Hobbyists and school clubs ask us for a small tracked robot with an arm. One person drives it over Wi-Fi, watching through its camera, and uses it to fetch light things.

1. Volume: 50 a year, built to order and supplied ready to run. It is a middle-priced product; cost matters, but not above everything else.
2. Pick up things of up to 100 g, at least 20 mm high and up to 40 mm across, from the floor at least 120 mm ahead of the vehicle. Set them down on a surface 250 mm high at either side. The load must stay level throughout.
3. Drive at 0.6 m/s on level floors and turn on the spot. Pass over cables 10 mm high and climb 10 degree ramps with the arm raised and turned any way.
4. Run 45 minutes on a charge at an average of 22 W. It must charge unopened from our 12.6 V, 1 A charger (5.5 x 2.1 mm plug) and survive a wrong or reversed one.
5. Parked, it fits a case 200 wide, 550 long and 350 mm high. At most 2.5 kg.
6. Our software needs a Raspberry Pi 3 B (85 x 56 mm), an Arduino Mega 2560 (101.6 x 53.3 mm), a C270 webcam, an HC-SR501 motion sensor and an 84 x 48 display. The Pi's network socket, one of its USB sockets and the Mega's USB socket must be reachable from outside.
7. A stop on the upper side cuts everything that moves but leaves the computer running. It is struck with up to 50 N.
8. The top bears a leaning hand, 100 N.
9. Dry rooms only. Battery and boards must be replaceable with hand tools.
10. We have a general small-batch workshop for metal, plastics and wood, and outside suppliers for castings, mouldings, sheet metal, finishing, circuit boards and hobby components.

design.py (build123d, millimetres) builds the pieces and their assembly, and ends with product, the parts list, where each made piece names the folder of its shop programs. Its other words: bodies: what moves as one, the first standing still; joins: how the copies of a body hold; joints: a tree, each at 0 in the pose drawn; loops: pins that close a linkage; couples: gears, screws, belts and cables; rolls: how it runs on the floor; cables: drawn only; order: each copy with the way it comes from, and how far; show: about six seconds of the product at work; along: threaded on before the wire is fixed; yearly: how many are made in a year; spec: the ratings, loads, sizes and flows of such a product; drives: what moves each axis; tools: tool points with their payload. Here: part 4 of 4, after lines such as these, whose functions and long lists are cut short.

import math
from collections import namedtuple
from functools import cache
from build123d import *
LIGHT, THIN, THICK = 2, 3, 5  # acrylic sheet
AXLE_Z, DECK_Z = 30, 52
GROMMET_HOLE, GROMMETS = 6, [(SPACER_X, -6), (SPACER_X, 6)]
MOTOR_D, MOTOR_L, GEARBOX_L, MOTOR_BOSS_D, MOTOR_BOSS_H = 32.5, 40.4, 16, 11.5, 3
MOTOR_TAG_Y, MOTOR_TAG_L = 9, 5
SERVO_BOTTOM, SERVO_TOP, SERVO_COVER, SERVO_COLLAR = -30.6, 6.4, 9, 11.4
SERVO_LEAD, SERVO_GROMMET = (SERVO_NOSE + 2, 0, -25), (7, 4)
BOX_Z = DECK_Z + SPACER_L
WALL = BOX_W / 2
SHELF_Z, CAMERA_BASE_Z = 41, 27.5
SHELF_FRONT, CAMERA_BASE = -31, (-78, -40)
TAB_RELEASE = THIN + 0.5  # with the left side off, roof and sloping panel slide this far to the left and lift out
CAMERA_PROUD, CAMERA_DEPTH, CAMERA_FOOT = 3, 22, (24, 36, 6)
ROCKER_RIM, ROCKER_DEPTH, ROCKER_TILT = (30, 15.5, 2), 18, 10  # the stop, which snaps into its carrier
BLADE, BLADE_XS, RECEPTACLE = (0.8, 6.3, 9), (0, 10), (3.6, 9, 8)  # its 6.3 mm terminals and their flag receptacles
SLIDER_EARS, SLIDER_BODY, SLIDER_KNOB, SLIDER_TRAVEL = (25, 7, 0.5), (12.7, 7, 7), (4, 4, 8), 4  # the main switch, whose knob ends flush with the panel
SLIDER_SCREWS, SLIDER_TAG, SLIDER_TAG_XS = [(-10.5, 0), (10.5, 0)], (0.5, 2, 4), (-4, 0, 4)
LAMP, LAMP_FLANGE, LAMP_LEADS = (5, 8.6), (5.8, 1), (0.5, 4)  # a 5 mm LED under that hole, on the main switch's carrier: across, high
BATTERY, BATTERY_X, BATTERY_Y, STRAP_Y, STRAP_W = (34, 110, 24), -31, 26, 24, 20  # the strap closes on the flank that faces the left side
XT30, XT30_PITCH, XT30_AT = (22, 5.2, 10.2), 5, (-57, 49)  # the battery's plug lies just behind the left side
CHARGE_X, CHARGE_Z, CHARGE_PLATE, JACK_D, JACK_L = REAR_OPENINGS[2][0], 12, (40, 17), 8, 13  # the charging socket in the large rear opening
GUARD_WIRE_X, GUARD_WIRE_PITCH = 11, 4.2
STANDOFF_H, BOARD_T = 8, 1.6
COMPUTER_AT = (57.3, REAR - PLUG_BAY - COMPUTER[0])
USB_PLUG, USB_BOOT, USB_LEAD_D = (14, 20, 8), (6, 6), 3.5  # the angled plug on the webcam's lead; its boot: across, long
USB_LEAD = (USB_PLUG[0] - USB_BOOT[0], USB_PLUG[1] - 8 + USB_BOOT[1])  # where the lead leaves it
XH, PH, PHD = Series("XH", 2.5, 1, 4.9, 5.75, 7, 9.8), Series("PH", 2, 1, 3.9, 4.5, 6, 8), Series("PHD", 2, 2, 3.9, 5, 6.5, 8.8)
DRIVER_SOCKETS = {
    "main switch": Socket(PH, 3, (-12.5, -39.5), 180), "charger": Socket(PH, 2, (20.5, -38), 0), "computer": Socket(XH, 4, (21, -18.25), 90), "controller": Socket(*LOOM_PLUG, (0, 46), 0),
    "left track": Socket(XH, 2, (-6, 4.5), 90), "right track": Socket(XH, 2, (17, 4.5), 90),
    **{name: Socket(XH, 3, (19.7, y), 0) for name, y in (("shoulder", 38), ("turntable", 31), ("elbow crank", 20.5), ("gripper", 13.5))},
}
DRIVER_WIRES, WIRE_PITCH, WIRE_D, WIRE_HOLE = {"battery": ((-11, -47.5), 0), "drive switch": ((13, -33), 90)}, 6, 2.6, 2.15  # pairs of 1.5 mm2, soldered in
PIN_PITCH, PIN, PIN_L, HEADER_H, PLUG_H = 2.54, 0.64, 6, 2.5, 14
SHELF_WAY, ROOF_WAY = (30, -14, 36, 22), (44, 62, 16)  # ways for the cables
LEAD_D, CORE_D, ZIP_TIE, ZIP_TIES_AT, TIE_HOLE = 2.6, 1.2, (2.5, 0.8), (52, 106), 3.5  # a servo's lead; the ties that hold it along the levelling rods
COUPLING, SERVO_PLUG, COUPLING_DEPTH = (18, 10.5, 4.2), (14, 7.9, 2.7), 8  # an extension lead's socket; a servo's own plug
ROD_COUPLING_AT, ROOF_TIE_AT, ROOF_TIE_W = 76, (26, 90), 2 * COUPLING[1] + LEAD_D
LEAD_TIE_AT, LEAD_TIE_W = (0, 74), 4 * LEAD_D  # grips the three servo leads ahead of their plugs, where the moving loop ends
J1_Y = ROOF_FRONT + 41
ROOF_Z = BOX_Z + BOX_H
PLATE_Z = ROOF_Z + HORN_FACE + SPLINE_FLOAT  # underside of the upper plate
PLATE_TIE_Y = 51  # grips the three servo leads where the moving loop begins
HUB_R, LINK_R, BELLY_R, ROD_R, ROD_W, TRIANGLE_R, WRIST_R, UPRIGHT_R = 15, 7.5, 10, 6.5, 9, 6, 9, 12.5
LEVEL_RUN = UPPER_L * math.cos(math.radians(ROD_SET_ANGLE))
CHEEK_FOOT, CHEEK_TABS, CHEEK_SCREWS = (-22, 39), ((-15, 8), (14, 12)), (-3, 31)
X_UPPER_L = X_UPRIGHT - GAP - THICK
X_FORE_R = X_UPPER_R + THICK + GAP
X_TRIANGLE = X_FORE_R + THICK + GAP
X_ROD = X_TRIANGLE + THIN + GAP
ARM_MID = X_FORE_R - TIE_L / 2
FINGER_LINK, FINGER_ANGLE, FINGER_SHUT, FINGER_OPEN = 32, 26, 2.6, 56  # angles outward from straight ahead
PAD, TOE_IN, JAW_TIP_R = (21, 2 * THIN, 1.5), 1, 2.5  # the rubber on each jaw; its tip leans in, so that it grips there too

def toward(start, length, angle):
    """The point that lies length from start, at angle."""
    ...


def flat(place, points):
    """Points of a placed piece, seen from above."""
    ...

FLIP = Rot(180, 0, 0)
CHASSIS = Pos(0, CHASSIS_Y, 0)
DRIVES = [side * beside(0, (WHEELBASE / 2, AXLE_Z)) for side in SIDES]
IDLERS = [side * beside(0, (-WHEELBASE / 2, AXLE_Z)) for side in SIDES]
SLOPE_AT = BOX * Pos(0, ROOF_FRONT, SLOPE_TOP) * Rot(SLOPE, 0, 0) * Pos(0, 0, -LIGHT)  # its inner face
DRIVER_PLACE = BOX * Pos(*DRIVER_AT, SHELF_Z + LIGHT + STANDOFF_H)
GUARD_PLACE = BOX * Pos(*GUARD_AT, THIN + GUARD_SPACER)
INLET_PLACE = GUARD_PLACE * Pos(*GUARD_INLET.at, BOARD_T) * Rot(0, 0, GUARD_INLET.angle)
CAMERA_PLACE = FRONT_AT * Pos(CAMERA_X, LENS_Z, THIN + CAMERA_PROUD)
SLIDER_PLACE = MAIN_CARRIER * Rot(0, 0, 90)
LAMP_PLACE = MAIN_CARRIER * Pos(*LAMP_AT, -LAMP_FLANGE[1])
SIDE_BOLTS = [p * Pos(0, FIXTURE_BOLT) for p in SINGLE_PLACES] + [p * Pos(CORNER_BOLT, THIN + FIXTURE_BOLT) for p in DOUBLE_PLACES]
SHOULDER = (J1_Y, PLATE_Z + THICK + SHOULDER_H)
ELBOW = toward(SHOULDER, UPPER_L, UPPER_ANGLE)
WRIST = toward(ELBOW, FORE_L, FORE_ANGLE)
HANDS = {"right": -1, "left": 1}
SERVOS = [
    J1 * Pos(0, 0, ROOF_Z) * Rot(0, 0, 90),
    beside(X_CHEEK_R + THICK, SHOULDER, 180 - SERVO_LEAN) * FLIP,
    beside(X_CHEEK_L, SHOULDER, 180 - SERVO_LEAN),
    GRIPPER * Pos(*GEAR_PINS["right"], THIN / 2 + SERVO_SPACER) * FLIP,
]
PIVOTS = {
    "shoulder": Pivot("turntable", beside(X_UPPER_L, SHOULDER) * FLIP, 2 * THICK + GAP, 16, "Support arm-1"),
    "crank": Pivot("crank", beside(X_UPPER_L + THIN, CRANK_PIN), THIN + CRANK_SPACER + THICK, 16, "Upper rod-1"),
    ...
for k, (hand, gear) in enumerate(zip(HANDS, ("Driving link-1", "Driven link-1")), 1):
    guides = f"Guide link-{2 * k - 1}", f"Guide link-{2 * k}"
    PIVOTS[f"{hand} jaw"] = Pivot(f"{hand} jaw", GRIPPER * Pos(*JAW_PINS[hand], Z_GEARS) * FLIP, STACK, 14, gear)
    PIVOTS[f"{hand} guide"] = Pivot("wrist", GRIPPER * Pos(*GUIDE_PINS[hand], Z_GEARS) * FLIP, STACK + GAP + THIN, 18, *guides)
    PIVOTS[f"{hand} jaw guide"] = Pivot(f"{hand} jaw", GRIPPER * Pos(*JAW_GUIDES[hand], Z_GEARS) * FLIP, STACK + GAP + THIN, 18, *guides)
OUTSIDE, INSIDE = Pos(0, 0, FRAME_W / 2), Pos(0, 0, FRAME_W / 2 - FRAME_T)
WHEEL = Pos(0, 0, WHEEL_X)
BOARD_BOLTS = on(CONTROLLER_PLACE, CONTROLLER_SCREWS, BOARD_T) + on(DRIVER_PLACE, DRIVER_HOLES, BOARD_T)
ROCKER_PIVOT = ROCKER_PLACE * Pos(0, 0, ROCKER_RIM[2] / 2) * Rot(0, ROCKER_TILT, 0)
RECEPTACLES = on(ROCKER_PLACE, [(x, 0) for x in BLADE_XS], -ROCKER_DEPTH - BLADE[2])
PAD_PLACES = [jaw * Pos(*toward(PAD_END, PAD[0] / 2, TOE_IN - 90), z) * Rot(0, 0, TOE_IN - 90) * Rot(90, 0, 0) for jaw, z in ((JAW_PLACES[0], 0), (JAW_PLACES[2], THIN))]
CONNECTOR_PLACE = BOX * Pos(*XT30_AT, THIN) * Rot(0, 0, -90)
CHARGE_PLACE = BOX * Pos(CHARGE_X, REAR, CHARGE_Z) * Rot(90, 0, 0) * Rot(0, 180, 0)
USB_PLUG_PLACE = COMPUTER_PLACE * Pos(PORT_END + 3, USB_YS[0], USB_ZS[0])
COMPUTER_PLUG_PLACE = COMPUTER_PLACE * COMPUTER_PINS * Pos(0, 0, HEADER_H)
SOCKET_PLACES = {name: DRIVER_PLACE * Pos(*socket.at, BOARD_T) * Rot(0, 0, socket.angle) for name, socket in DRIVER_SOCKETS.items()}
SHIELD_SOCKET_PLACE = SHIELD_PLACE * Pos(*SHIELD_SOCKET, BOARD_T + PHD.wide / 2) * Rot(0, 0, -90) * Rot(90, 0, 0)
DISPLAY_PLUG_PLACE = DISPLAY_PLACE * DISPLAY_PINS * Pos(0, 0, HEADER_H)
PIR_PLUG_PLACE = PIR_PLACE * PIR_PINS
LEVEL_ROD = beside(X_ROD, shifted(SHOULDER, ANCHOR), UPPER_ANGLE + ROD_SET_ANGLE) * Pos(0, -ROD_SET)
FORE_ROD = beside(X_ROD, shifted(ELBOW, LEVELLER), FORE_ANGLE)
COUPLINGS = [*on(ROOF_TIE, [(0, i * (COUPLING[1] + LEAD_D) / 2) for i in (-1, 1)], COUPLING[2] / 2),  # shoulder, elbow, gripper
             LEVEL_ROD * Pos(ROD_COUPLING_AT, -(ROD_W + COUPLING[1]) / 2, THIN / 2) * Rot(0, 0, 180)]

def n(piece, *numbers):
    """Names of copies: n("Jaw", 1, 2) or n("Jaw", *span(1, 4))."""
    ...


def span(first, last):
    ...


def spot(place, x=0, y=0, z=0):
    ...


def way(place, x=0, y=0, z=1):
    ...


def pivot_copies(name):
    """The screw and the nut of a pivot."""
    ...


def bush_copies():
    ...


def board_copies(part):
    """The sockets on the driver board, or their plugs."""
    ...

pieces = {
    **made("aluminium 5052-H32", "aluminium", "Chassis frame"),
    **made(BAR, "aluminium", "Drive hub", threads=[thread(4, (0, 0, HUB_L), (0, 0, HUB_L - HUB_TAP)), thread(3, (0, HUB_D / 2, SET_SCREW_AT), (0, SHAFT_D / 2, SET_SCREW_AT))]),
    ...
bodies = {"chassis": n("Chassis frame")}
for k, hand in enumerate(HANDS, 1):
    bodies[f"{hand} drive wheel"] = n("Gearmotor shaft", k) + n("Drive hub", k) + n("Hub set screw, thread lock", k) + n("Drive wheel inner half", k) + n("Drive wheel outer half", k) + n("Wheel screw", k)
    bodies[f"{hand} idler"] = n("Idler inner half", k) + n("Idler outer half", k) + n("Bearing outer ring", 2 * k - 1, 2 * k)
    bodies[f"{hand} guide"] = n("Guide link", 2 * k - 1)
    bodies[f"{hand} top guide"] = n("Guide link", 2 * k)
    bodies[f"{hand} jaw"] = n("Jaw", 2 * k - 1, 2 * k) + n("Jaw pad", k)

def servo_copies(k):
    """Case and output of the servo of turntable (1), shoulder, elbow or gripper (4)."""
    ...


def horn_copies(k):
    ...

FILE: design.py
bodies |= {
    "turntable": n("Upper plate") + n("Retainer") + n("Plate tie") + n("Left cheek") + n("Right cheek") + n("Centre upright") + horn_copies(1) + n("Arm servo", 1, 2) + n("Cheek screw", *span(1, 8))
    + n("Cheek nut", *span(1, 8)) + n("Cheek washer", *span(1, 8)) + n("Plate insert", *span(1, 4)) + n("Retainer screw", *span(1, 4)) + n("Foot screw", *span(1, 5)) + n("Foot nut", *span(1, 5)),
    "upper arm": n("Upper arm") + horn_copies(2) + n("Horn screw", 1),
    "support arm": n("Support arm"),
    "crank": n("Crank") + horn_copies(3) + n("Horn screw", 2),
    "push rod": n("Upper rod", 1),
    "level rod": n("Level rod") + n("Zip tie", 1, 2) + n("Extension socket", 3) + n("Servo plug", 3) + n("Coupling tie"),
    "forearm": n("Left forearm") + n("Right forearm") + n("Forearm tie", 1, 2) + n("Tie screw", *span(1, 4)),
    "triangle": n("Elbow triangle"),
    "fore rod": n("Fore rod") + n("Zip tie", 3, 4),
    "wrist": n("Gripper base") + n("Wrist top") + n("Wrist bottom") + n("Wrist side", 1, 2) + n("Wrist screw", 1, 2) + n("Wrist nut", 1, 2) + n("Stack screw", 1, 2) + n("Stack nut", 1, 2)
    + n("Servo", 2) + n("Long ear screw", *span(1, 4)) + n("Servo spacer", *span(1, 4)) + n("Ear nut", *span(5, 8)),
    "right gear": n("Driving link") + n("Servo output", 2) + n("Disc horn") + n("Horn screw", 3) + n("Link screw", 1, 2),
    "left gear": n("Driven link"),
    "drive rocker": n("Drive switch rocker"),
    "main slider": n("Main switch slider"),
}
for name, pivot in PIVOTS.items():
    bodies[pivot.body] += sum(pivot_copies(name), [])
for copy, bush in bush_copies():
    bodies[bush.body].append(copy)

RIGHT, LEFT, UP, DOWN, AHEAD, BACK = [1, 0, 0], [-1, 0, 0], [0, 0, 1], [0, 0, -1], [0, -1, 0], [0, 1, 0]
# Positive lifts. The firmware must keep elbow crank less shoulder between -85 and 36, or the push rod would meet the support arm,
# and the turntable within 10 of straight ahead while the crank is below -35, or the forearm would meet a track or the box's corner.
# At the floor the pads lie 8 to 14 high and the gripper's screws 2; the firmware goes no lower, and over the tracks' front ends, 20 to 50 to either side, it keeps the shoulder above -52
AT_FLOOR = {"shoulder": -57, "elbow crank": -35}
SHOULDER_RANGE, ELBOW_RANGE = [AT_FLOOR["shoulder"], 52], [-50, 36]
GRIP_RANGE = [FINGER_SHUT - FINGER_ANGLE, FINGER_OPEN - FINGER_ANGLE]  # positive opens


def hinge(name, parent, child, at, axis, **more):
    return {"name": name, "type": "hinge", "on": parent, "moves": child, "at": at, "axis": axis, **more}


def at_pivot(name):
    """The middle of a pivot's grip."""
    return spot(PIVOTS[name].head, z=-PIVOTS[name].grip / 2)


joints = [
    *[hinge(f"{hand} track", "chassis", f"{hand} drive wheel", spot(axle * WHEEL), RIGHT) for hand, axle in zip(HANDS, DRIVES)],
    *[hinge(f"{hand} idler", "chassis", f"{hand} idler", spot(axle * WHEEL), RIGHT) for hand, axle in zip(HANDS, IDLERS)],
    hinge("turntable", "chassis", "turntable", spot(SERVOS[0], z=SERVO_COLLAR), UP, range=[-90, 90]),
    hinge("shoulder", "turntable", "upper arm", spot(SERVOS[1], z=SERVO_COLLAR), LEFT, range=SHOULDER_RANGE, after={"elbow crank": -25}),
    hinge("elbow crank", "turntable", "crank", spot(SERVOS[2], z=SERVO_COLLAR), LEFT, range=ELBOW_RANGE),
    hinge("support pivot", "turntable", "support arm", at_pivot("shoulder"), LEFT),
    hinge("elbow", "upper arm", "forearm", [X_FORE_R, *ELBOW], LEFT),
    hinge("crank pin", "crank", "push rod", at_pivot("crank"), LEFT),
    hinge("anchor", "turntable", "level rod", at_pivot("anchor"), LEFT),
    hinge("triangle pivot", "forearm", "triangle", [X_TRIANGLE, *ELBOW], LEFT),
    hinge("fore rod pivot", "triangle", "fore rod", at_pivot("triangle front"), LEFT),
    hinge("wrist", "forearm", "wrist", [ARM_MID, *WRIST], LEFT),
    hinge("gripper", "wrist", "right gear", spot(SERVOS[3], z=SERVO_COLLAR), UP, range=GRIP_RANGE),
    hinge("left gear", "wrist", "left gear", at_pivot("left gear"), UP),
    *[hinge(f"{hand} jaw", f"{hand} gear", f"{hand} jaw", at_pivot(f"{hand} jaw"), UP) for hand in HANDS],
    *[hinge(f"{hand} {link}", "wrist", f"{hand} {link}", at_pivot(f"{hand} guide"), UP) for hand in HANDS for link in ("guide", "top guide")],
    hinge("drive switch", "chassis", "drive rocker", spot(ROCKER_PIVOT), way(ROCKER_PIVOT, 0, -1, 0), range=[0, 2 * ROCKER_TILT], holds_by=n("Drive switch rocker") + n("Drive switch")),
    {"name": "main switch", "type": "slide", "on": "chassis", "moves": "main slider", "at": spot(SLIDER_PLACE), "axis": way(SLIDER_PLACE, 1, 0, 0), "range": [0, SLIDER_TRAVEL],
     "holds_by": n("Main switch slider") + n("Main switch")},
]

loops = [
    {"between": ["support arm", "forearm"], "at": [X_UPPER_L, *ELBOW], "axis": RIGHT},
    {"between": ["push rod", "forearm"], "at": at_pivot("tail"), "axis": RIGHT},
    {"between": ["level rod", "triangle"], "at": at_pivot("triangle rear"), "axis": RIGHT},
    {"between": ["fore rod", "wrist"], "at": at_pivot("wrist top"), "axis": RIGHT},
    *[{"between": [f"{hand} {link}", f"{hand} jaw"], "at": at_pivot(f"{hand} jaw guide"), "axis": UP} for hand in HANDS for link in ("guide", "top guide")],
]

couples = [
    *[{"follows": f"{hand} idler", "drive": f"{hand} track", "between": n(f"Idler {half} half", k) + n(f"Drive wheel {half} half", k), "belt": f"Track-{k}"}
      for k, hand in enumerate(HANDS, 1) for half in ("inner", "outer")],
    {"follows": "left gear", "drive": "gripper", "ratio": -1, "between": n("Driven link") + n("Driving link")},
]

# The tracks peak at the bridges' 2.1 A, the servos at their stall on 6 V; speeds are without load.
drives = [
    *[{"joint": f"{hand} track", "by": n("Gearmotor", k) + n("Gearmotor shaft", k), "rated": 0.1, "peak": 0.48, "speed": 2100} for k, hand in enumerate(HANDS, 1)],
    *[{"joint": joint, "by": servo_copies(k), "rated": 0.27, "peak": 0.98, "speed": 350} for k, joint in ((1, "turntable"), (4, "gripper"))],
    *[{"joint": joint, "by": servo_copies(k), "rated": 0.53, "peak": 1.76, "speed": 330} for k, joint in ((2, "shoulder"), (3, "elbow crank"))],
]

joins = [
    # The cemented tub. Roof, sloping panel and shelf lie on ledges, are trapped by their tabs, and come out once the left side is off.
    # Cemented acrylic is annealed at 80 C after cutting, which its steps leave out
    *[["Right side-1", f"{name}-1", "glue"] for name in ("Floor", "Rear panel", "Front panel", "Name strip", "Camera base")],
    ["Rear panel-1", "Floor-1", "glue"],
    *[[f"Single fixture-{k}", f"{name}-1", "glue"] for k, name in enumerate(("Front panel", "Sloping panel", "Roof"), 1)],
    *[[f"Double fixture-{k}", f"{name}-1", "glue"] for k, name in ((1, "Floor"), (1, "Rear panel"), (2, "Rear panel"))],
    *[[f"Slope {kind}-{k}", f"{name}-1", "glue"] for kind, name in (("ledge", "Front panel"), ("rest", "Roof")) for k in (1, 2)],
    *[[copy, "Rear panel-1", "glue"] for copy in n("Rear ledge", 1, 2) + n("Charge plate")],
    ["Corner post-1", "Floor-1", "glue"],
    ["Camera gusset-1", "Camera base-1", "glue"],
    ["Clamp pad-1", "Camera clamp-1", "glue"],
    ["Battery tray-1", "Floor-1", "glue"],
    *[[f"Battery stop-{k}", other, "glue"] for k in (1, 2) for other in ("Battery tray-1", f"Battery pad-{k}")],
    ["Battery strap-1", "Battery-1", "tie"],
    ["Battery strap-1", "Battery tray-1", "tie"],
    ["Drive switch-1", "Drive switch carrier-1", "snap"],
    ["Ready lamp-1", "Main switch carrier-1", "glue"],  # a drop of epoxy at its flange
    ["Battery connector-1", "Floor-1", "rests"],
    *[[f"{kind}-{k}", f"{name}-1", "snap"] for kind, name in (("Grommet", "Chassis frame"), ("Floor grommet", "Floor")) for k in (1, 2)],
    ["Roof grommet-1", "Roof-1", "snap"],
    # The knurled inserts are melted in
    *[[f"{kind} insert-{k}", f"{name}-1", "press"] for kind, name in (("Floor", "Floor"), ("Plate", "Upper plate")) for k in span(1, 4)],
    *[[f"Jaw pad-{(k + 1) // 2}", f"Jaw-{k}", "glue"] for k in span(1, 4)],
    *[[f"Idler inner half-{k}", f"Idler outer half-{k}", "glue"] for k in (1, 2)],
    # The crush ribs only centre the wheel: it is trapped between its two bearings
    *[[f"Bearing outer ring-{2 * k - i}", f"Idler {half} half-{k}", "press"] for k in (1, 2) for i, half in enumerate(("outer", "inner"))],
    *[[f"Zip tie-{k}", "Level rod-1" if k < 3 else "Fore rod-1", "tie"] for k in span(1, 4)],
    *[["Roof tie-1", copy, "tie"] for copy in n("Roof") + n("Extension socket", 1, 2)],
    *[["Coupling tie-1", copy, "tie"] for copy in n("Level rod") + n("Extension socket", 3)],
    ["Plate tie-1", "Upper plate-1", "tie"],
    ["Lead tie-1", "Roof-1", "tie"],
    ["Computer sockets-1", "Computer-1", "solder"],
    ["Microcontroller socket-1", "Microcontroller-1", "solder"],
    *[[copy, "Driver board-1", "solder"] for copy in board_copies("socket") + n("Brake relay")],
    ["Inlet socket-1", "Charge board-1", "solder"],
    *[[copy, "Shield board-1", "solder"] for copy in n("Shield socket") + n("Shield header", *span(1, 5))],
    # Plugs are held by their contacts' springs and come off by hand
    ["Webcam plug-1", "Computer sockets-1", "press"],
    *[[f"{name} plug-1", f"{board}-1", "press"] for name, board in (("Computer", "Computer"), ("Microcontroller", "Shield socket"), ("Display", "Display board"), ("PIR", "PIR board"), ("Inlet", "Inlet socket"))],
    *[[copy, "Microcontroller-1", "press"] for copy in n("Shield header", *span(1, 5))],
    *[[plug, socket, "press"] for plug, socket in zip(board_copies("plug"), board_copies("socket"))],
    *[[f"Servo plug-{k}", f"Extension socket-{k}", "press"] for k in span(1, 3)],
    *[[copy, "Drive switch-1", "press"] for copy in n("Flag receptacle", 1, 2)],
]


def put(copies, direction=None, travel=30):
    return {"put": copies, "from": direction, "travel": travel} if direction else {"put": copies}


def group(name, *steps):
    return {"group": name, "steps": list(steps)}


def against(direction):
    return [-v for v in direction]


def bushes_in(link):
    return [put([link]), *[put([copy], against(way(bush.place)), 10) for copy, bush in bush_copies() if bush.link == link]]


def bushed(link, direction, travel=30):
    """A link gets its bushes, and is laid beside its neighbour."""
    return [group(f"bushed {link}", *bushes_in(link)), put([f"@bushed {link}"], direction, travel)]


def pinned(name, nut_from=None):
    """Screw and locknut are drawn tight on a pivot's bushes. Where room is short, the nut is slid in first."""
    (screw, nut), out = pivot_copies(name), way(PIVOTS[name].head)
    screwed = put(screw, out, PIVOTS[name].length + 1)
    return [put(nut, nut_from, 20), screwed] if nut_from else [screwed, put(nut, against(out), 8)]


def idler_on(k, out):
    inner, outer = 2 * k - 1, 2 * k
    return [
        put(n("Axle washer", k), against(out), 10),
        put(n("Axle bolt", k), against(out), 55),  # a spanner on its head keeps it in until the nut is on
        put(n("Post washer", k), out, 55),
        put(n("Idler post", k), out, 55),
        group(f"idler {k}",
              put(n("Idler inner half", k)),
              put(n("Bearing inner ring", inner) + n("Bearing outer ring", inner), against(out)),
              put(n("Bearing sleeve", k), out),
              put(n("Idler outer half", k), out),
              put(n("Bearing inner ring", outer) + n("Bearing outer ring", outer), out)),
        put([f"@idler {k}"], out, 40),
        put(n("Axle nut", k), out),
    ]


def drive_on(k, out):
    return [
        {"put": n("Gearmotor", k) + n("Gearmotor shaft", k), "path": [[-16 * out[0], 0, 0], [0, 0, -40]]},
        put(n("Motor screw, thread lock", 2 * k - 1, 2 * k), out),
        put(n("Drive hub", k), out),
        put(n("Hub set screw, thread lock", k), UP, 10),
        put(n("Drive wheel inner half", k), out),
        put(n("Drive wheel outer half", k), out),
        put(n("Wheel screw", k), out),
        {"put": n("Track", k), "in_place": "opened"},
    ]


def horn_on(k, side):
    """A star horn is screwed to its plate; side: where the horn lies."""
    return [put(n("Star horn", k), side), put(n("Horn fixing", *span(3 * k - 2, 3 * k)), against(side)), put(n("Horn nut", *span(3 * k - 2, 3 * k)), side)]


def fixture_on(kind, k, nut):
    """A fixture gets its nut and goes into its notch, where the panel shuts the nut in."""
    return [group(f"{kind} {k}", put(n(kind, k)), put(n("Side nut", nut), way(SIDE_BOLTS[nut - 1], 0, -1, 0), 10)), put([f"@{kind} {k}"], LEFT)]


def servo_in(plate, k, side):
    """The washers under the lead's grommet have a shorter way."""
    four = span(4 * k - 7, 4 * k - 4)
    return [put(n(plate)), put(servo_copies(k), side), put(n("Cheek screw", *four), against(side)),
            put(n("Cheek washer", *four[:2]), side), put(n("Cheek washer", *four[2:]), side, 10), put(n("Cheek nut", *four), side, 10)]


def finger(k, hand):
    return [
        put(n("Jaw", 2 * k - 1), UP), put(n("Jaw", 2 * k), UP), *pinned(f"{hand} jaw"),
        *bushed(f"Guide link-{2 * k - 1}", DOWN), *bushed(f"Guide link-{2 * k}", UP), *pinned(f"{hand} guide"), *pinned(f"{hand} jaw guide"),
        put(n("Jaw pad", k), way(PAD_PLACES[k - 1]), 8),
    ]


def hung(switch, first):
    """A switch on its carrier goes under the sloping panel; the screws locate spacers and carrier."""
    three = span(first, first + 2)
    return [put(n("Carrier screw", *three), OFF_SLOPE), put(n("Carrier spacer", *three), UNDER_SLOPE), put([f"@{switch}"], UNDER_SLOPE), put(n("Carrier nut", *three), UNDER_SLOPE)]


OFF_SLOPE, UNDER_SLOPE = way(SLOPE_AT), way(SLOPE_AT * FLIP)
gripper_steps = [
    put(n("Gripper base")), put(n("Servo spacer", *span(1, 4)), UP), put(servo_copies(4), UP), put(n("Long ear screw", *span(1, 4)), DOWN), put(n("Ear nut", *span(5, 8)), UP, 10),
    put(n("Wrist bottom"), DOWN), put(n("Wrist top"), UP), put(n("Stack screw", 1, 2), DOWN), put(n("Stack nut", 1, 2), UP),
    *bushed("Wrist side-1", LEFT), *bushed("Wrist side-2", RIGHT), put(n("Wrist nut", 1, 2), UP), put(n("Wrist screw", 1), LEFT), put(n("Wrist screw", 2), RIGHT),
    put(n("Disc horn"), DOWN), put(n("Horn screw", 3), DOWN), *bushed("Driving link-1", DOWN), put(n("Link screw", 1, 2), DOWN),
    *bushed("Driven link-1", DOWN), *pinned("left gear"), *finger(1, "right"), *finger(2, "left"),
]
arm_steps = [
    put(n("Upper plate")), put(n("Plate insert", *span(1, 4)), DOWN),
    put(n("Centre upright"), UP), put(n("Foot nut", 5), RIGHT, 8), put(n("Foot screw", 5), DOWN), *horn_on(1, DOWN),
    group("right cheek", *servo_in("Right cheek", 2, RIGHT), group("upper arm", *bushes_in("Upper arm-1"), *horn_on(2, RIGHT)), put(["@upper arm"], LEFT), put(n("Horn screw", 1), LEFT),
          *bushed("Level rod-1", LEFT, 5), *pinned("anchor")),
    put(["@right cheek"], UP),
    group("right forearm", put(n("Right forearm")), put(n("Forearm tie", 1, 2), LEFT), put(n("Tie screw", 3, 4), RIGHT)),
    put(["@right forearm"], AHEAD, 60), *bushed("Elbow triangle-1", UP, 50), *pinned("right elbow"), *pinned("triangle rear"),
    group("left links", *bushes_in("Support arm-1"), put(n("Left forearm"), LEFT), *pinned("left elbow")),
    put(["@left links"], LEFT), *pinned("shoulder", nut_from=UP), put(n("Tie screw", 1, 2), LEFT),
    group("left cheek", *servo_in("Left cheek", 3, LEFT), group("crank", put(n("Crank")), *horn_on(3, LEFT)), put(["@crank"], RIGHT), put(n("Horn screw", 2), RIGHT), *bushed("Upper rod-1", RIGHT), *pinned("crank")),
    put(["@left cheek"], UP, 70),
    put(n("Foot nut", 1, 2), RIGHT, 8), put(n("Foot nut", 3, 4), LEFT, 8), put(n("Foot screw", *span(1, 4)), DOWN), *pinned("tail"),
    group("ring", put(n("Slewing ring")), put(n("Turntable post", *span(1, 4)), DOWN), put(n("Ring screw", *span(1, 4)), UP)),
    put(["@ring"], DOWN), put(n("Retainer"), DOWN), put(n("Retainer screw", *span(1, 4)), DOWN),
    group("gripper", *gripper_steps),
    put(["@gripper"], AHEAD, 40),
    *pinned("wrist left"), *pinned("wrist right"),
    *bushed("Fore rod-1", RIGHT, 10), *pinned("triangle front"), *pinned("wrist top"),
]
order = [
    put(n("Chassis frame")),
    put(n("Grommet", 1, 2), UP),
    put(n("Box spacer", *span(1, 4)), UP),
    put(n("Spacer nut, thread lock", *span(1, 4)), DOWN),
    *idler_on(1, RIGHT), *idler_on(2, LEFT), *drive_on(1, RIGHT), *drive_on(2, LEFT),
    group("floor", put(n("Floor")), put(n("Floor insert", *span(1, 4)), UP), put(n("Floor grommet", 1, 2), UP), put(n("Battery tray"), UP), put(n("Battery stop", 1, 2), UP),
          put(n("Battery pad", 1), BACK), put(n("Battery pad", 2), AHEAD), put(n("Computer standoff", *span(1, 4)), UP),
          put(n("Charge board spacer", 1, 2), UP), group("charge board", put(n("Charge board")), put(n("Inlet socket"), UP)), put(["@charge board"], UP), put(n("Charge board screw", 1, 2), UP), put(n("Charge board nut", 1, 2), DOWN)),
    put(["@floor"], UP),
    put(n("Floor screw", *span(1, 4)), UP),
    # The left side is held on dry while each panel's cement sets, so that the tabs line up with it
    put(n("Right side"), RIGHT),

    group("rear", put(n("Rear panel")), put(n("Rear ledge", 1, 2) + n("Charge plate"), AHEAD), put(n("Charge socket"), BACK), put(n("Charge nut"), AHEAD)),
    put(["@rear"], LEFT, 140),
    put(n("Inlet plug"), UP),
    put(n("Name strip"), LEFT, 140),
    *fixture_on("Double fixture", 1, 4), *fixture_on("Double fixture", 2, 5),
    put(n("Computer") + n("Computer sockets"), UP, 90),
    put(n("Computer screw", *span(1, 4)), UP),
    put(n("Computer plug"), UP),
    group("front", put(n("Front panel")), put(n("Slope ledge", 1, 2), BACK), put(n("PIR board") + n("PIR dome"), BACK), put(n("Module screw", 1, 2), AHEAD), put(n("Module nut", 1, 2), BACK),
          put(n("PIR plug"), BACK), *fixture_on("Single fixture", 1, 1)),
    put(["@front"], LEFT, 140),
    group("camera base", put(n("Camera base")), put(n("Camera gusset"), DOWN), put(n("Clamp standoff", 1, 2), UP), put(n("Clamp nut", 1, 2), DOWN)),
    {"put": ["@camera base"], "path": [[-5, 0, 0], [0, 15, 0], [0, 0, 70]]},
    put(n("Corner post"), UP),
    put(n("Webcam shell") + n("Webcam face") + n("Webcam lens") + n("Webcam lamp"), AHEAD, 70),
    group("clamp", put(n("Camera clamp")), put(n("Clamp pad"), DOWN)),
    put(["@clamp"], UP),
    put(n("Clamp screw", 1, 2), UP),
    put(n("Webcam plug"), BACK),  # pushed home through the computer's opening
    group("shelf", put(n("Shelf")), put(n("Shelf standoff", *span(1, 8)), UP), put(n("Shelf nut", *span(1, 8)), DOWN)),
    put(["@shelf"], LEFT, 140),
    {"put": n("Microcontroller") + n("Microcontroller socket"), "path": [[0, -10, 0], [0, 0, 50]]},
    group("driver", put(n("Driver board")), put(board_copies("socket") + n("Brake relay"), UP)),
    put(["@driver"], UP),
    put(n("Board screw", *span(1, len(BOARD_BOLTS))), UP),
    group("shield", put(n("Shield board")), put(n("Shield header", *span(1, 5)), DOWN), put(n("Shield socket"), UP)),
    put(["@shield"], UP),  # pressed home against a block that stands on the empty battery tray and backs the shelf
    put(n("Microcontroller plug"), BACK, 12),
    put(board_copies("plug"), UP),  # with the box open; the sockets of the three extension leads then go up through the roof's grommet
    group("roof", put(n("Roof")), put(n("Slope rest", 1, 2), DOWN), put(n("Roof grommet"), UP), *fixture_on("Single fixture", 3, 3), put(n("Fixed plate"), UP),
          put(servo_copies(1), DOWN), put(n("Ear screw", *span(1, 4)), UP), put(n("Ear nut", *span(1, 4)), DOWN, 10),
          group("arm", *arm_steps), put(["@arm"], UP), put(n("Post screw", *span(1, 4)), DOWN)),
    {"put": ["@roof"], "path": [[-TAB_RELEASE, 0, 0], [0, 0, 60]]},
    group("slope", put(n("Sloping panel")), put(n("Display board") + n("Display bezel") + n("Display glass"), UNDER_SLOPE),
          put(n("Module screw", *span(3, 6)), OFF_SLOPE), put(n("Module nut", *span(3, 6)), UNDER_SLOPE),
          group("drive switch", put(n("Drive switch carrier")), put(n("Drive switch") + n("Drive switch rocker"), OFF_SLOPE, 40)), *hung("drive switch", 1),
          group("main switch", put(n("Main switch carrier")), put(n("Main switch") + n("Main switch slider"), UNDER_SLOPE), put(n("Module screw", 7, 8), OFF_SLOPE), put(n("Module nut", 7, 8), UNDER_SLOPE),
                put(n("Ready lamp"), UNDER_SLOPE)), *hung("main switch", 4),
          put(n("Flag receptacle", 1, 2) + n("Display plug"), UNDER_SLOPE), *fixture_on("Single fixture", 2, 2)),
    {"put": ["@slope"], "path": [[-TAB_RELEASE, 0, 0], [40 * v for v in OFF_SLOPE]]},
    put(n("Extension socket", *span(1, 3)), UP),
    *[put(n("Servo plug", k), way(coupling, -1, 0, 0), 12) for k, coupling in enumerate(COUPLINGS, 1)],
    {"put": n("Zip tie", *span(1, 4)) + n("Roof tie") + n("Plate tie") + n("Lead tie") + n("Coupling tie"), "in_place": "tied"},
    put(n("Battery"), LEFT, 60),  # last, so that nothing is pressed home over the cells; it slides into its strap, which lies open round the tray
    {"put": n("Battery strap"), "in_place": "threaded"},
    put(n("Battery connector"), LEFT),
    put(n("Left side"), LEFT),
    put(n("Side screw", *span(1, 5)), LEFT),
]


def course(d, corners):
    """Straight runs with round bends, as (body, point, direction). A corner is a point on the chassis, or a body's name and a point."""
    carriers, points = zip(*[(c[0], Vector(*c[1])) if isinstance(c[0], str) else ("chassis", Vector(*c)) for c in corners])
    runs = [b - a for a, b in zip(points, points[1:])]
    bends = [0] + [4 * d * math.tan(math.radians(a.get_angle(b) / 2)) for a, b in zip(runs, runs[1:])] + [0]
    room = [min(1, (run.length - 0.5) / (a + b)) for run, a, b in zip(runs, bends, bends[1:])]
    through = [(carriers[0], points[0], runs[0])]
    for k in range(1, len(runs)):
        cut = bends[k] * min(room[k - 1], room[k])
        through += [(carriers[k], points[k] - runs[k - 1].normalized() * cut, runs[k - 1]), (carriers[k], points[k] + runs[k].normalized() * cut, runs[k])]
    return [(body, at, run.normalized()) for body, at, run in through + [(carriers[-1], points[-1], runs[-1])]]


def wire(d, through, finish="black rubber"):
    return {"d": d, "finish": finish, "through": [[body, [round(v, 2) for v in at], [round(v, 3) for v in run]] for body, at, run in through]}


def cable(d, *corners, **more):
    return wire(d, course(d, corners), **more)


def lead(*corners):
    """Three cores in a triangle: supply, ground and signal."""
    through, cores = course(1.4 * CORE_D, corners), [[], [], []]
    side = through[0][2].cross(Vector(1, 2, 3)).normalized()
    for (_, _, before), (body, at, run) in zip(through[:1] + through, through):
        side -= (before + run) * (side.dot(run) / (1 + before.dot(run)))  # turned with the bend
        for k, core in enumerate(cores):
            core.append((body, at + side.rotate(Axis((0, 0, 0), run), 120 * k) * (LEAD_D - CORE_D) / 2, run))
    return [wire(CORE_D, core) for core in cores]


LOFT, CELLAR = BOX_Z + 71, BOX_Z + 35.5  # the heights at which cables run above and below the shelf
RED, GROUND, LANE = "red rubber", "black rubber", LEAD_D + 0.4


def into(name, x=0, height=LOFT):
    """The last two corners of a cable that comes down on a plug of the driver board."""
    end = spot(SOCKET_PLACES[name], x, 0, DRIVER_SOCKETS[name].series.mated)
    return [(*end[:2], height), end]


def onto_pad(name, i, height=LOFT):
    """The last two corners of a wire that is soldered into the driver board."""
    at, angle = DRIVER_WIRES[name]
    end = spot(DRIVER_PLACE * Pos(*at) * Rot(0, 0, angle), i * WIRE_PITCH / 2, 0, BOARD_T)
    return [(*end[:2], height), end]


def out_of(place, run, x=0, y=0, z=0):
    """The first two corners of a cable that leaves along a place's z."""
    return [spot(place, x, y, z), spot(place, x, y, z + run)]


def onto_computer(x):
    end = spot(COMPUTER_PLUG_PLACE, x, 0, PLUG_H)
    return [(*end[:2], CELLAR + 2.5), end]


def motor_wire(k, hand, i):
    (x, y), height = flat(CHASSIS, GROMMETS)[1 - k], LOFT - 3 + 2 * k
    tag = out_of(DRIVES[k] * INSIDE * FLIP, 6, 0, i * MOTOR_TAG_Y, MOTOR_L + MOTOR_TAG_L)
    return cable(1.3, *tag, (tag[1][0], (tag[1][1] + y) / 2, AXLE_Z - 4 * i), (x + 0.8 * i, y, AXLE_Z + 4), (x + 0.8 * i, y, height + 0.8 * i), *into(f"{hand} track", XH.pitch / 2 * i, height + 0.8 * i))


def battery_wires(i):
    """From the battery to its connector, and from there round the corner post and up to the driver board."""
    ends = [spot(CONNECTOR_PLACE, j * XT30[0] / 2, 0, (XT30[2] - i * XT30_PITCH) / 2) for j in (-1, 1)]
    (lane, _, z), pad, front, rise = ends[0], onto_pad("battery", i), CAMERA_BASE[1] - 8, SHELF_WAY[1]
    start, x, finish = (BATTERY_X - BATTERY[0] / 2, BATTERY_Y + BATTERY[1] / 2 - 6, z + 6), pad[0][0], RED if i > 0 else GROUND
    return [cable(WIRE_D, start, (lane - 0.5, start[1], z + 4), ends[0], finish=finish),
            cable(WIRE_D, ends[1], (lane, front, z), (x, front, z), (x, rise, z + 20), (x, rise, LOFT), *pad, finish=finish)]


def charge_wires(i):
    """From the charging socket to its board, and from there between battery and computer to the shelf's opening."""
    start, finish = out_of(CHARGE_PLACE * FLIP, 4.8, 0, 1.5 * i, JACK_L), GROUND if i > 0 else RED
    inlet = out_of(INLET_PLACE, 7 - i, -i * XH.pitch / 2, 0, XH.mated)
    outlet = out_of(GUARD_PLACE, 5 - i, GUARD_WIRE_X, -i * GUARD_WIRE_PITCH / 2, BOARD_T)
    bay, low, x, y = start[1][1], outlet[1][2], SHELF_WAY[0] + 16 + 0.8 * i, SHELF_WAY[1] + 4 - i
    return [cable(CORE_D, *start, (inlet[0][0] - 7 + i, bay, inlet[1][2]), *inlet[::-1], finish=finish),
            cable(CORE_D, *outlet, (-3, bay + 2, low), (-3, COMPUTER_AT[1] - 5, low), (x, y, low), (x, y, LOFT - 5), *into("charger", PH.pitch / 2 * i, LOFT - 5), finish=finish)]


def stop_wire(k, i):
    """From the rocker over the webcam's clamp, and along the shelf to the driver board."""
    start = out_of(RECEPTACLES[k] * Pos(0, 0, -RECEPTACLE[0] / 2) * Rot(90, 0, 0), 10, z=RECEPTACLE[1] / 2)
    x, y, low, high = 41.2 - 1.6 * i, start[1][1], BOX_Z + SHELF_Z + 4.5, LOFT - 6.5 + 1.5 * i
    return cable(WIRE_D, *start, (-14, y, low), (26 - 5 * i, y, low), (x, SHELF_FRONT, low), (x, -6, high), *onto_pad("drive switch", i, high), finish=RED)


def main_switch_wire(k):
    start = out_of(SLIDER_PLACE * FLIP, 4, SLIDER_TAG_XS[k], 0, SLIDER_BODY[2] + SLIDER_TAG[2])
    x, high = 15.5 - 1.5 * k, LOFT - 5 + 1.5 * k
    return cable(CORE_D, *start, (x, SHELF_FRONT - 10, start[1][2] + 6), (x, -5, high), (x, 11, high), *into("main switch", PH.pitch * (1 - 2 * k), high))


def lamp_wire(i):
    """From the lamp under the shelf to the computer's plug."""
    start, end = out_of(LAMP_PLACE * FLIP, 24, i * PIN_PITCH / 2, 0, LAMP_LEADS[1]), spot(COMPUTER_PLUG_PLACE, (i - 9) * PIN_PITCH / 2, 0, PLUG_H)
    return cable(CORE_D, *start, (start[1][0], SHELF_FRONT, CELLAR - 1), (start[1][0], end[1], CELLAR - 1), (*end[:2], CELLAR - 1), end, finish=RED if i > 0 else GROUND)


def loom_wire(d, x, run, height, finish):
    """The microcontroller's supply, ground or bundle of signals."""
    start, end = out_of(SHIELD_SOCKET_PLACE, run, x, 0, PHD.mated), into("controller", x, height)
    return cable(d, *start, (0, start[1][1], height), *end, finish=finish)


def carried(body, *points):
    return [(body, point) for point in points]


def servo_exit(k, body, run=8):
    return carried(body, *out_of(SERVOS[k] * Pos(*SERVO_LEAD) * Rot(0, 90, 0), run))


def coupling_end(k, end, run):
    """The two corners at a coupling's plug (-1) or socket (1), from the coupling outward."""
    x = COUPLING[0] / 2 if end > 0 else COUPLING_DEPTH - COUPLING[0] / 2 - SERVO_PLUG[0]
    return [spot(COUPLINGS[k], x), spot(COUPLINGS[k], x + end * run)]


def slack_loop(lane, y):
    """Through the upper plate's tie, in a loop over the roof that is long enough for the whole turn, and through the lead tie on to y."""
    x, tie, z, low = lane * LANE, J1_Y + PLATE_TIE_Y, PLATE_Z + THICK + LEAD_D / 2, ROOF_Z + LEAD_D / 2
    far, back = x + 11 - WALL, LEAD_TIE_AT[1] - 11 - x
    return [*carried("turntable", (x, tie - 8 + 2 * abs(lane), z), (x, tie + 13 + x, z)), (x - 26, tie + 11 + x, ROOF_Z + 10), (far, tie - 2 + x, low), (far, back, low), (x, back, low),
            (x, y, ROOF_Z + COUPLING[2] / 2)]


def down_to(name, lane, start):
    """From the roof's tie, which the lead leaves at y = start, through the grommet to the driver board."""
    x, y = toward(ROOF_WAY[:2], LANE, -90 - 120 * lane)
    return [(x, start, ROOF_Z + COUPLING[2] / 2), (x, y, ROOF_Z + 7), (x, y, LOFT), *into(name)]


def cheek_leads(k, lane, name):
    """A servo's own lead runs over its back to its coupling on the roof; an extension lead goes on from there."""
    start, socket = servo_exit(k, "turntable", 6), coupling_end(k - 1, 1, 1)[0]
    x, plug = start[1][1][0], coupling_end(k - 1, -1, 1)[0]
    back = carried("turntable", (x, J1_Y, SHOULDER[1] + 23), (0.6 * x, J1_Y + CHEEK_FOOT[1] + 2, PLATE_Z + 24))
    return lead(*start, *back, *slack_loop(lane, plug[1]), plug) + lead(socket, *down_to(name, lane, socket[1]))


def gripper_leads():
    """The servo's own lead is tied along both levelling rods up to its coupling; an extension lead goes on from there."""
    edge = lambda rod, along, off=0: spot(rod, along, -ROD_W / 2 - LEAD_D / 2 - off, THIN / 2)
    start, x, (near, far) = servo_exit(3, "wrist", 7), X_ROD + THIN / 2, ZIP_TIES_AT
    behind = (start[1][1][0], start[1][1][1] + 22, start[1][1][2])
    own = lead(*start, *carried("wrist", behind, (x, behind[1], behind[2] + 3)), *carried("fore rod", edge(FORE_ROD, far + 3), edge(FORE_ROD, near - 4), edge(FORE_ROD, 20, 14), edge(FORE_ROD, -4, 5)),
               *carried("level rod", edge(LEVEL_ROD, LEVEL_RUN + 2, 3), edge(LEVEL_ROD, 120, 6), edge(LEVEL_ROD, far + 4), edge(LEVEL_ROD, far - 4), *coupling_end(2, -1, 4)[::-1]))
    return own + lead(*carried("level rod", *coupling_end(2, 1, 4), edge(LEVEL_ROD, near + 4), edge(LEVEL_ROD, near - 4), edge(LEVEL_ROD, 6, 2), edge(LEVEL_ROD, -14, -4)), ("turntable", (x - 18, J1_Y + CHEEK_FOOT[1] - 4, PLATE_Z + 30)),
                      *slack_loop(0, ROOF_TIE_AT[1]), *down_to("gripper", 0, ROOF_TIE_AT[1]))


# Supply
#   11.1 V  battery (2.2 Ah; it protects and balances its own cells) -> XT30 -> 15 A fuse and surge diode on the driver board; 11.7 A with every drive at its peak, which lasts a moment only
#   12.6 V  a 3S charger of 1 A, which is no part of the rover -> socket in the rear -> charge board -> 2 A fuse on the driver board -> 15 A fuse -> battery, which stays in place
#             the charge board's electronic fuse holds a wrong supply to 1.2 A, cuts off above 13.1 V, bears a reversed plug and keeps the socket dead; it drops nothing once the cells are full
#   11.1 V  the main switch works a transistor that feeds all of the following
#             converter to 5 V, 3 A: computer 1.5 A with webcam, PIR and (at its 3.3 V) display
#             0.5 A fuse -> loom -> diode on the shield -> the microcontroller's VIN, so that neither its USB nor its power socket feeds anything else
#             drive switch, the stop -> coil of the brake relay, and the line that reports the stop's state
#                                    -> ideal diode, which keeps the motors' own voltage from that coil, with a surge diode behind it for what they feed back; it feeds the rest
#                                    -> two H-bridges limited to 2.1 A -> brake relay, which shorts each motor unless its coil is fed: left and right gearmotor, two wires each
#                                    -> two converters to 6 V, 5 A: turntable and shoulder servo on one, elbow and gripper servo on the other; 2.5 and 2.3 A at stall
# Signals: the loom of 18 cores takes four servo pulses and four bridge inputs from timer pins, and serial port 3, which the driver board passes on to the computer.
# It brings back the stop's state, the battery's voltage and the current of each of the four servos. With these the firmware must
#   drop all outputs when the stop opens, and after it closes wait for a new command and then ramp them;
#   park the arm at 10.2 V, back off a servo that has drawn over 1.5 A for a second, rest one that has drawn over 0.7 A for a minute, and stop closing the jaws at 0.5 A.
# Display and PIR have a cable each to the computer's header, the lamp two wires to an output and a ground pin of it, and the webcam its own lead to a USB socket. Each servo reads its own potentiometer.
# Each servo has its own lead of 300; shoulder and elbow have an extension of 150, the gripper one of 500. Leads that end on the driver board are crimped to its plugs, and the charging socket's to the charge board's.
display_lead = out_of(DISPLAY_PLUG_PLACE, 9, z=PLUG_H)
pir_lead = out_of(PIR_PLUG_PLACE, 5, z=XH.mated)
webcam_lead = out_of(CAMERA_PLACE * FLIP, 47, 26, 1.5, CAMERA_DEPTH)
webcam_end = spot(USB_PLUG_PLACE, *USB_LEAD)
webcam_lane, webcam_way = -8, BOX_Z + 27  # between battery and computer
j1_lead = servo_exit(0, "chassis", 5)
cables = [
    *battery_wires(-1), *battery_wires(1), *charge_wires(-1), *charge_wires(1),
    stop_wire(0, -1), stop_wire(1, 1), main_switch_wire(0), main_switch_wire(1), lamp_wire(-1), lamp_wire(1),
    *[motor_wire(k, hand, i) for k, hand in enumerate(HANDS) for i in (-1, 1)],
    *lead(*j1_lead, (9, j1_lead[1][1][1], LOFT - 11), (9, 30, LOFT - 3), (9, 80, LOFT - 3), *into("turntable", height=LOFT - 3)),
    *cheek_leads(1, 1, "shoulder"),
    *cheek_leads(2, -1, "elbow crank"),
    *gripper_leads(),
    loom_wire(CORE_D, -7, 9, LOFT - 4.5, RED), loom_wire(CORE_D, -5, 11, LOFT - 3, GROUND), loom_wire(3, 2, 14, LOFT + 1, "grey rubber"),
    cable(2.6, *onto_computer(-22)[::-1], (22, 14, CELLAR + 1.5), (36, SHELF_WAY[1] + 2, CELLAR + 1), (36, SHELF_WAY[1] + 2, LOFT + 1), *into("computer", height=LOFT + 1)),
    cable(2.4, *display_lead, (0, display_lead[1][1] - 1, CELLAR + 1.5), (-4, 10, CELLAR + 1.5), *onto_computer(0)),
    *lead(*pir_lead, *[(pir_lead[0][0], y, CELLAR - 2) for y in (CAMERA_BASE[0] + 6, CAMERA_BASE[1])], (-8, 10, CELLAR), (-8, 35, CELLAR), *onto_computer(12)),
    cable(USB_LEAD_D, *webcam_lead, (webcam_lane, webcam_lead[1][1], webcam_way), (webcam_lane, 40, webcam_way), (webcam_lane, 75, webcam_end[2]), (webcam_lane, *webcam_end[1:]), webcam_end),
]

product = {
    "name": "Tracked rover with a servo robot arm",
    "yearly": 50,  # a hobby rover, built to order
    "pieces": pieces,
    "bodies": bodies,
    "joins": joins,
    "joints": joints,
    "loops": loops,
    "couples": couples,
    "drives": drives,
    "rolls": {"along": AHEAD, "wheels": [wheel for k, hand in enumerate(HANDS, 1)
                                         for wheel in ([f"{hand} track", f"Drive wheel inner half-{k}", f"Drive wheel outer half-{k}"], [f"{hand} idler", f"Idler inner half-{k}", f"Idler outer half-{k}"])]},
    "tools": [{"on": "Jaw pad-1", "at": spot(PAD_PLACES[0], z=PAD[2]), "payload_kg": 0.1}],
    "cables": cables,
    "order": order,
    "show": [
        {"move": {"roll": 150, "gripper": 28, "shoulder": 25, "elbow crank": 10}, "seconds": 1.2},
        {"move": AT_FLOOR, "seconds": 1.2},
        {"move": {"gripper": -12}, "seconds": 0.5},
        {"move": {"shoulder": 45, "elbow crank": 15}, "seconds": 1.1},
        {"move": {"turntable": 80, "roll": 60}, "seconds": 1},
        {"move": AT_FLOOR, "seconds": 1.1},
        {"move": {"gripper": 28}, "seconds": 0.4},
    ],
    "spec": {"grams": 1800, "size": [175, None, 310], "volts": 11.1, "watts": 22, "run_hours": 0.75,
             "loads": [{"on": "Drive switch-1", "newtons": 50, "way": against(OFF_SLOPE)}, {"on": "Roof-1", "newtons": 100, "way": DOWN}]},  # a struck stop switch, a leaning hand
}
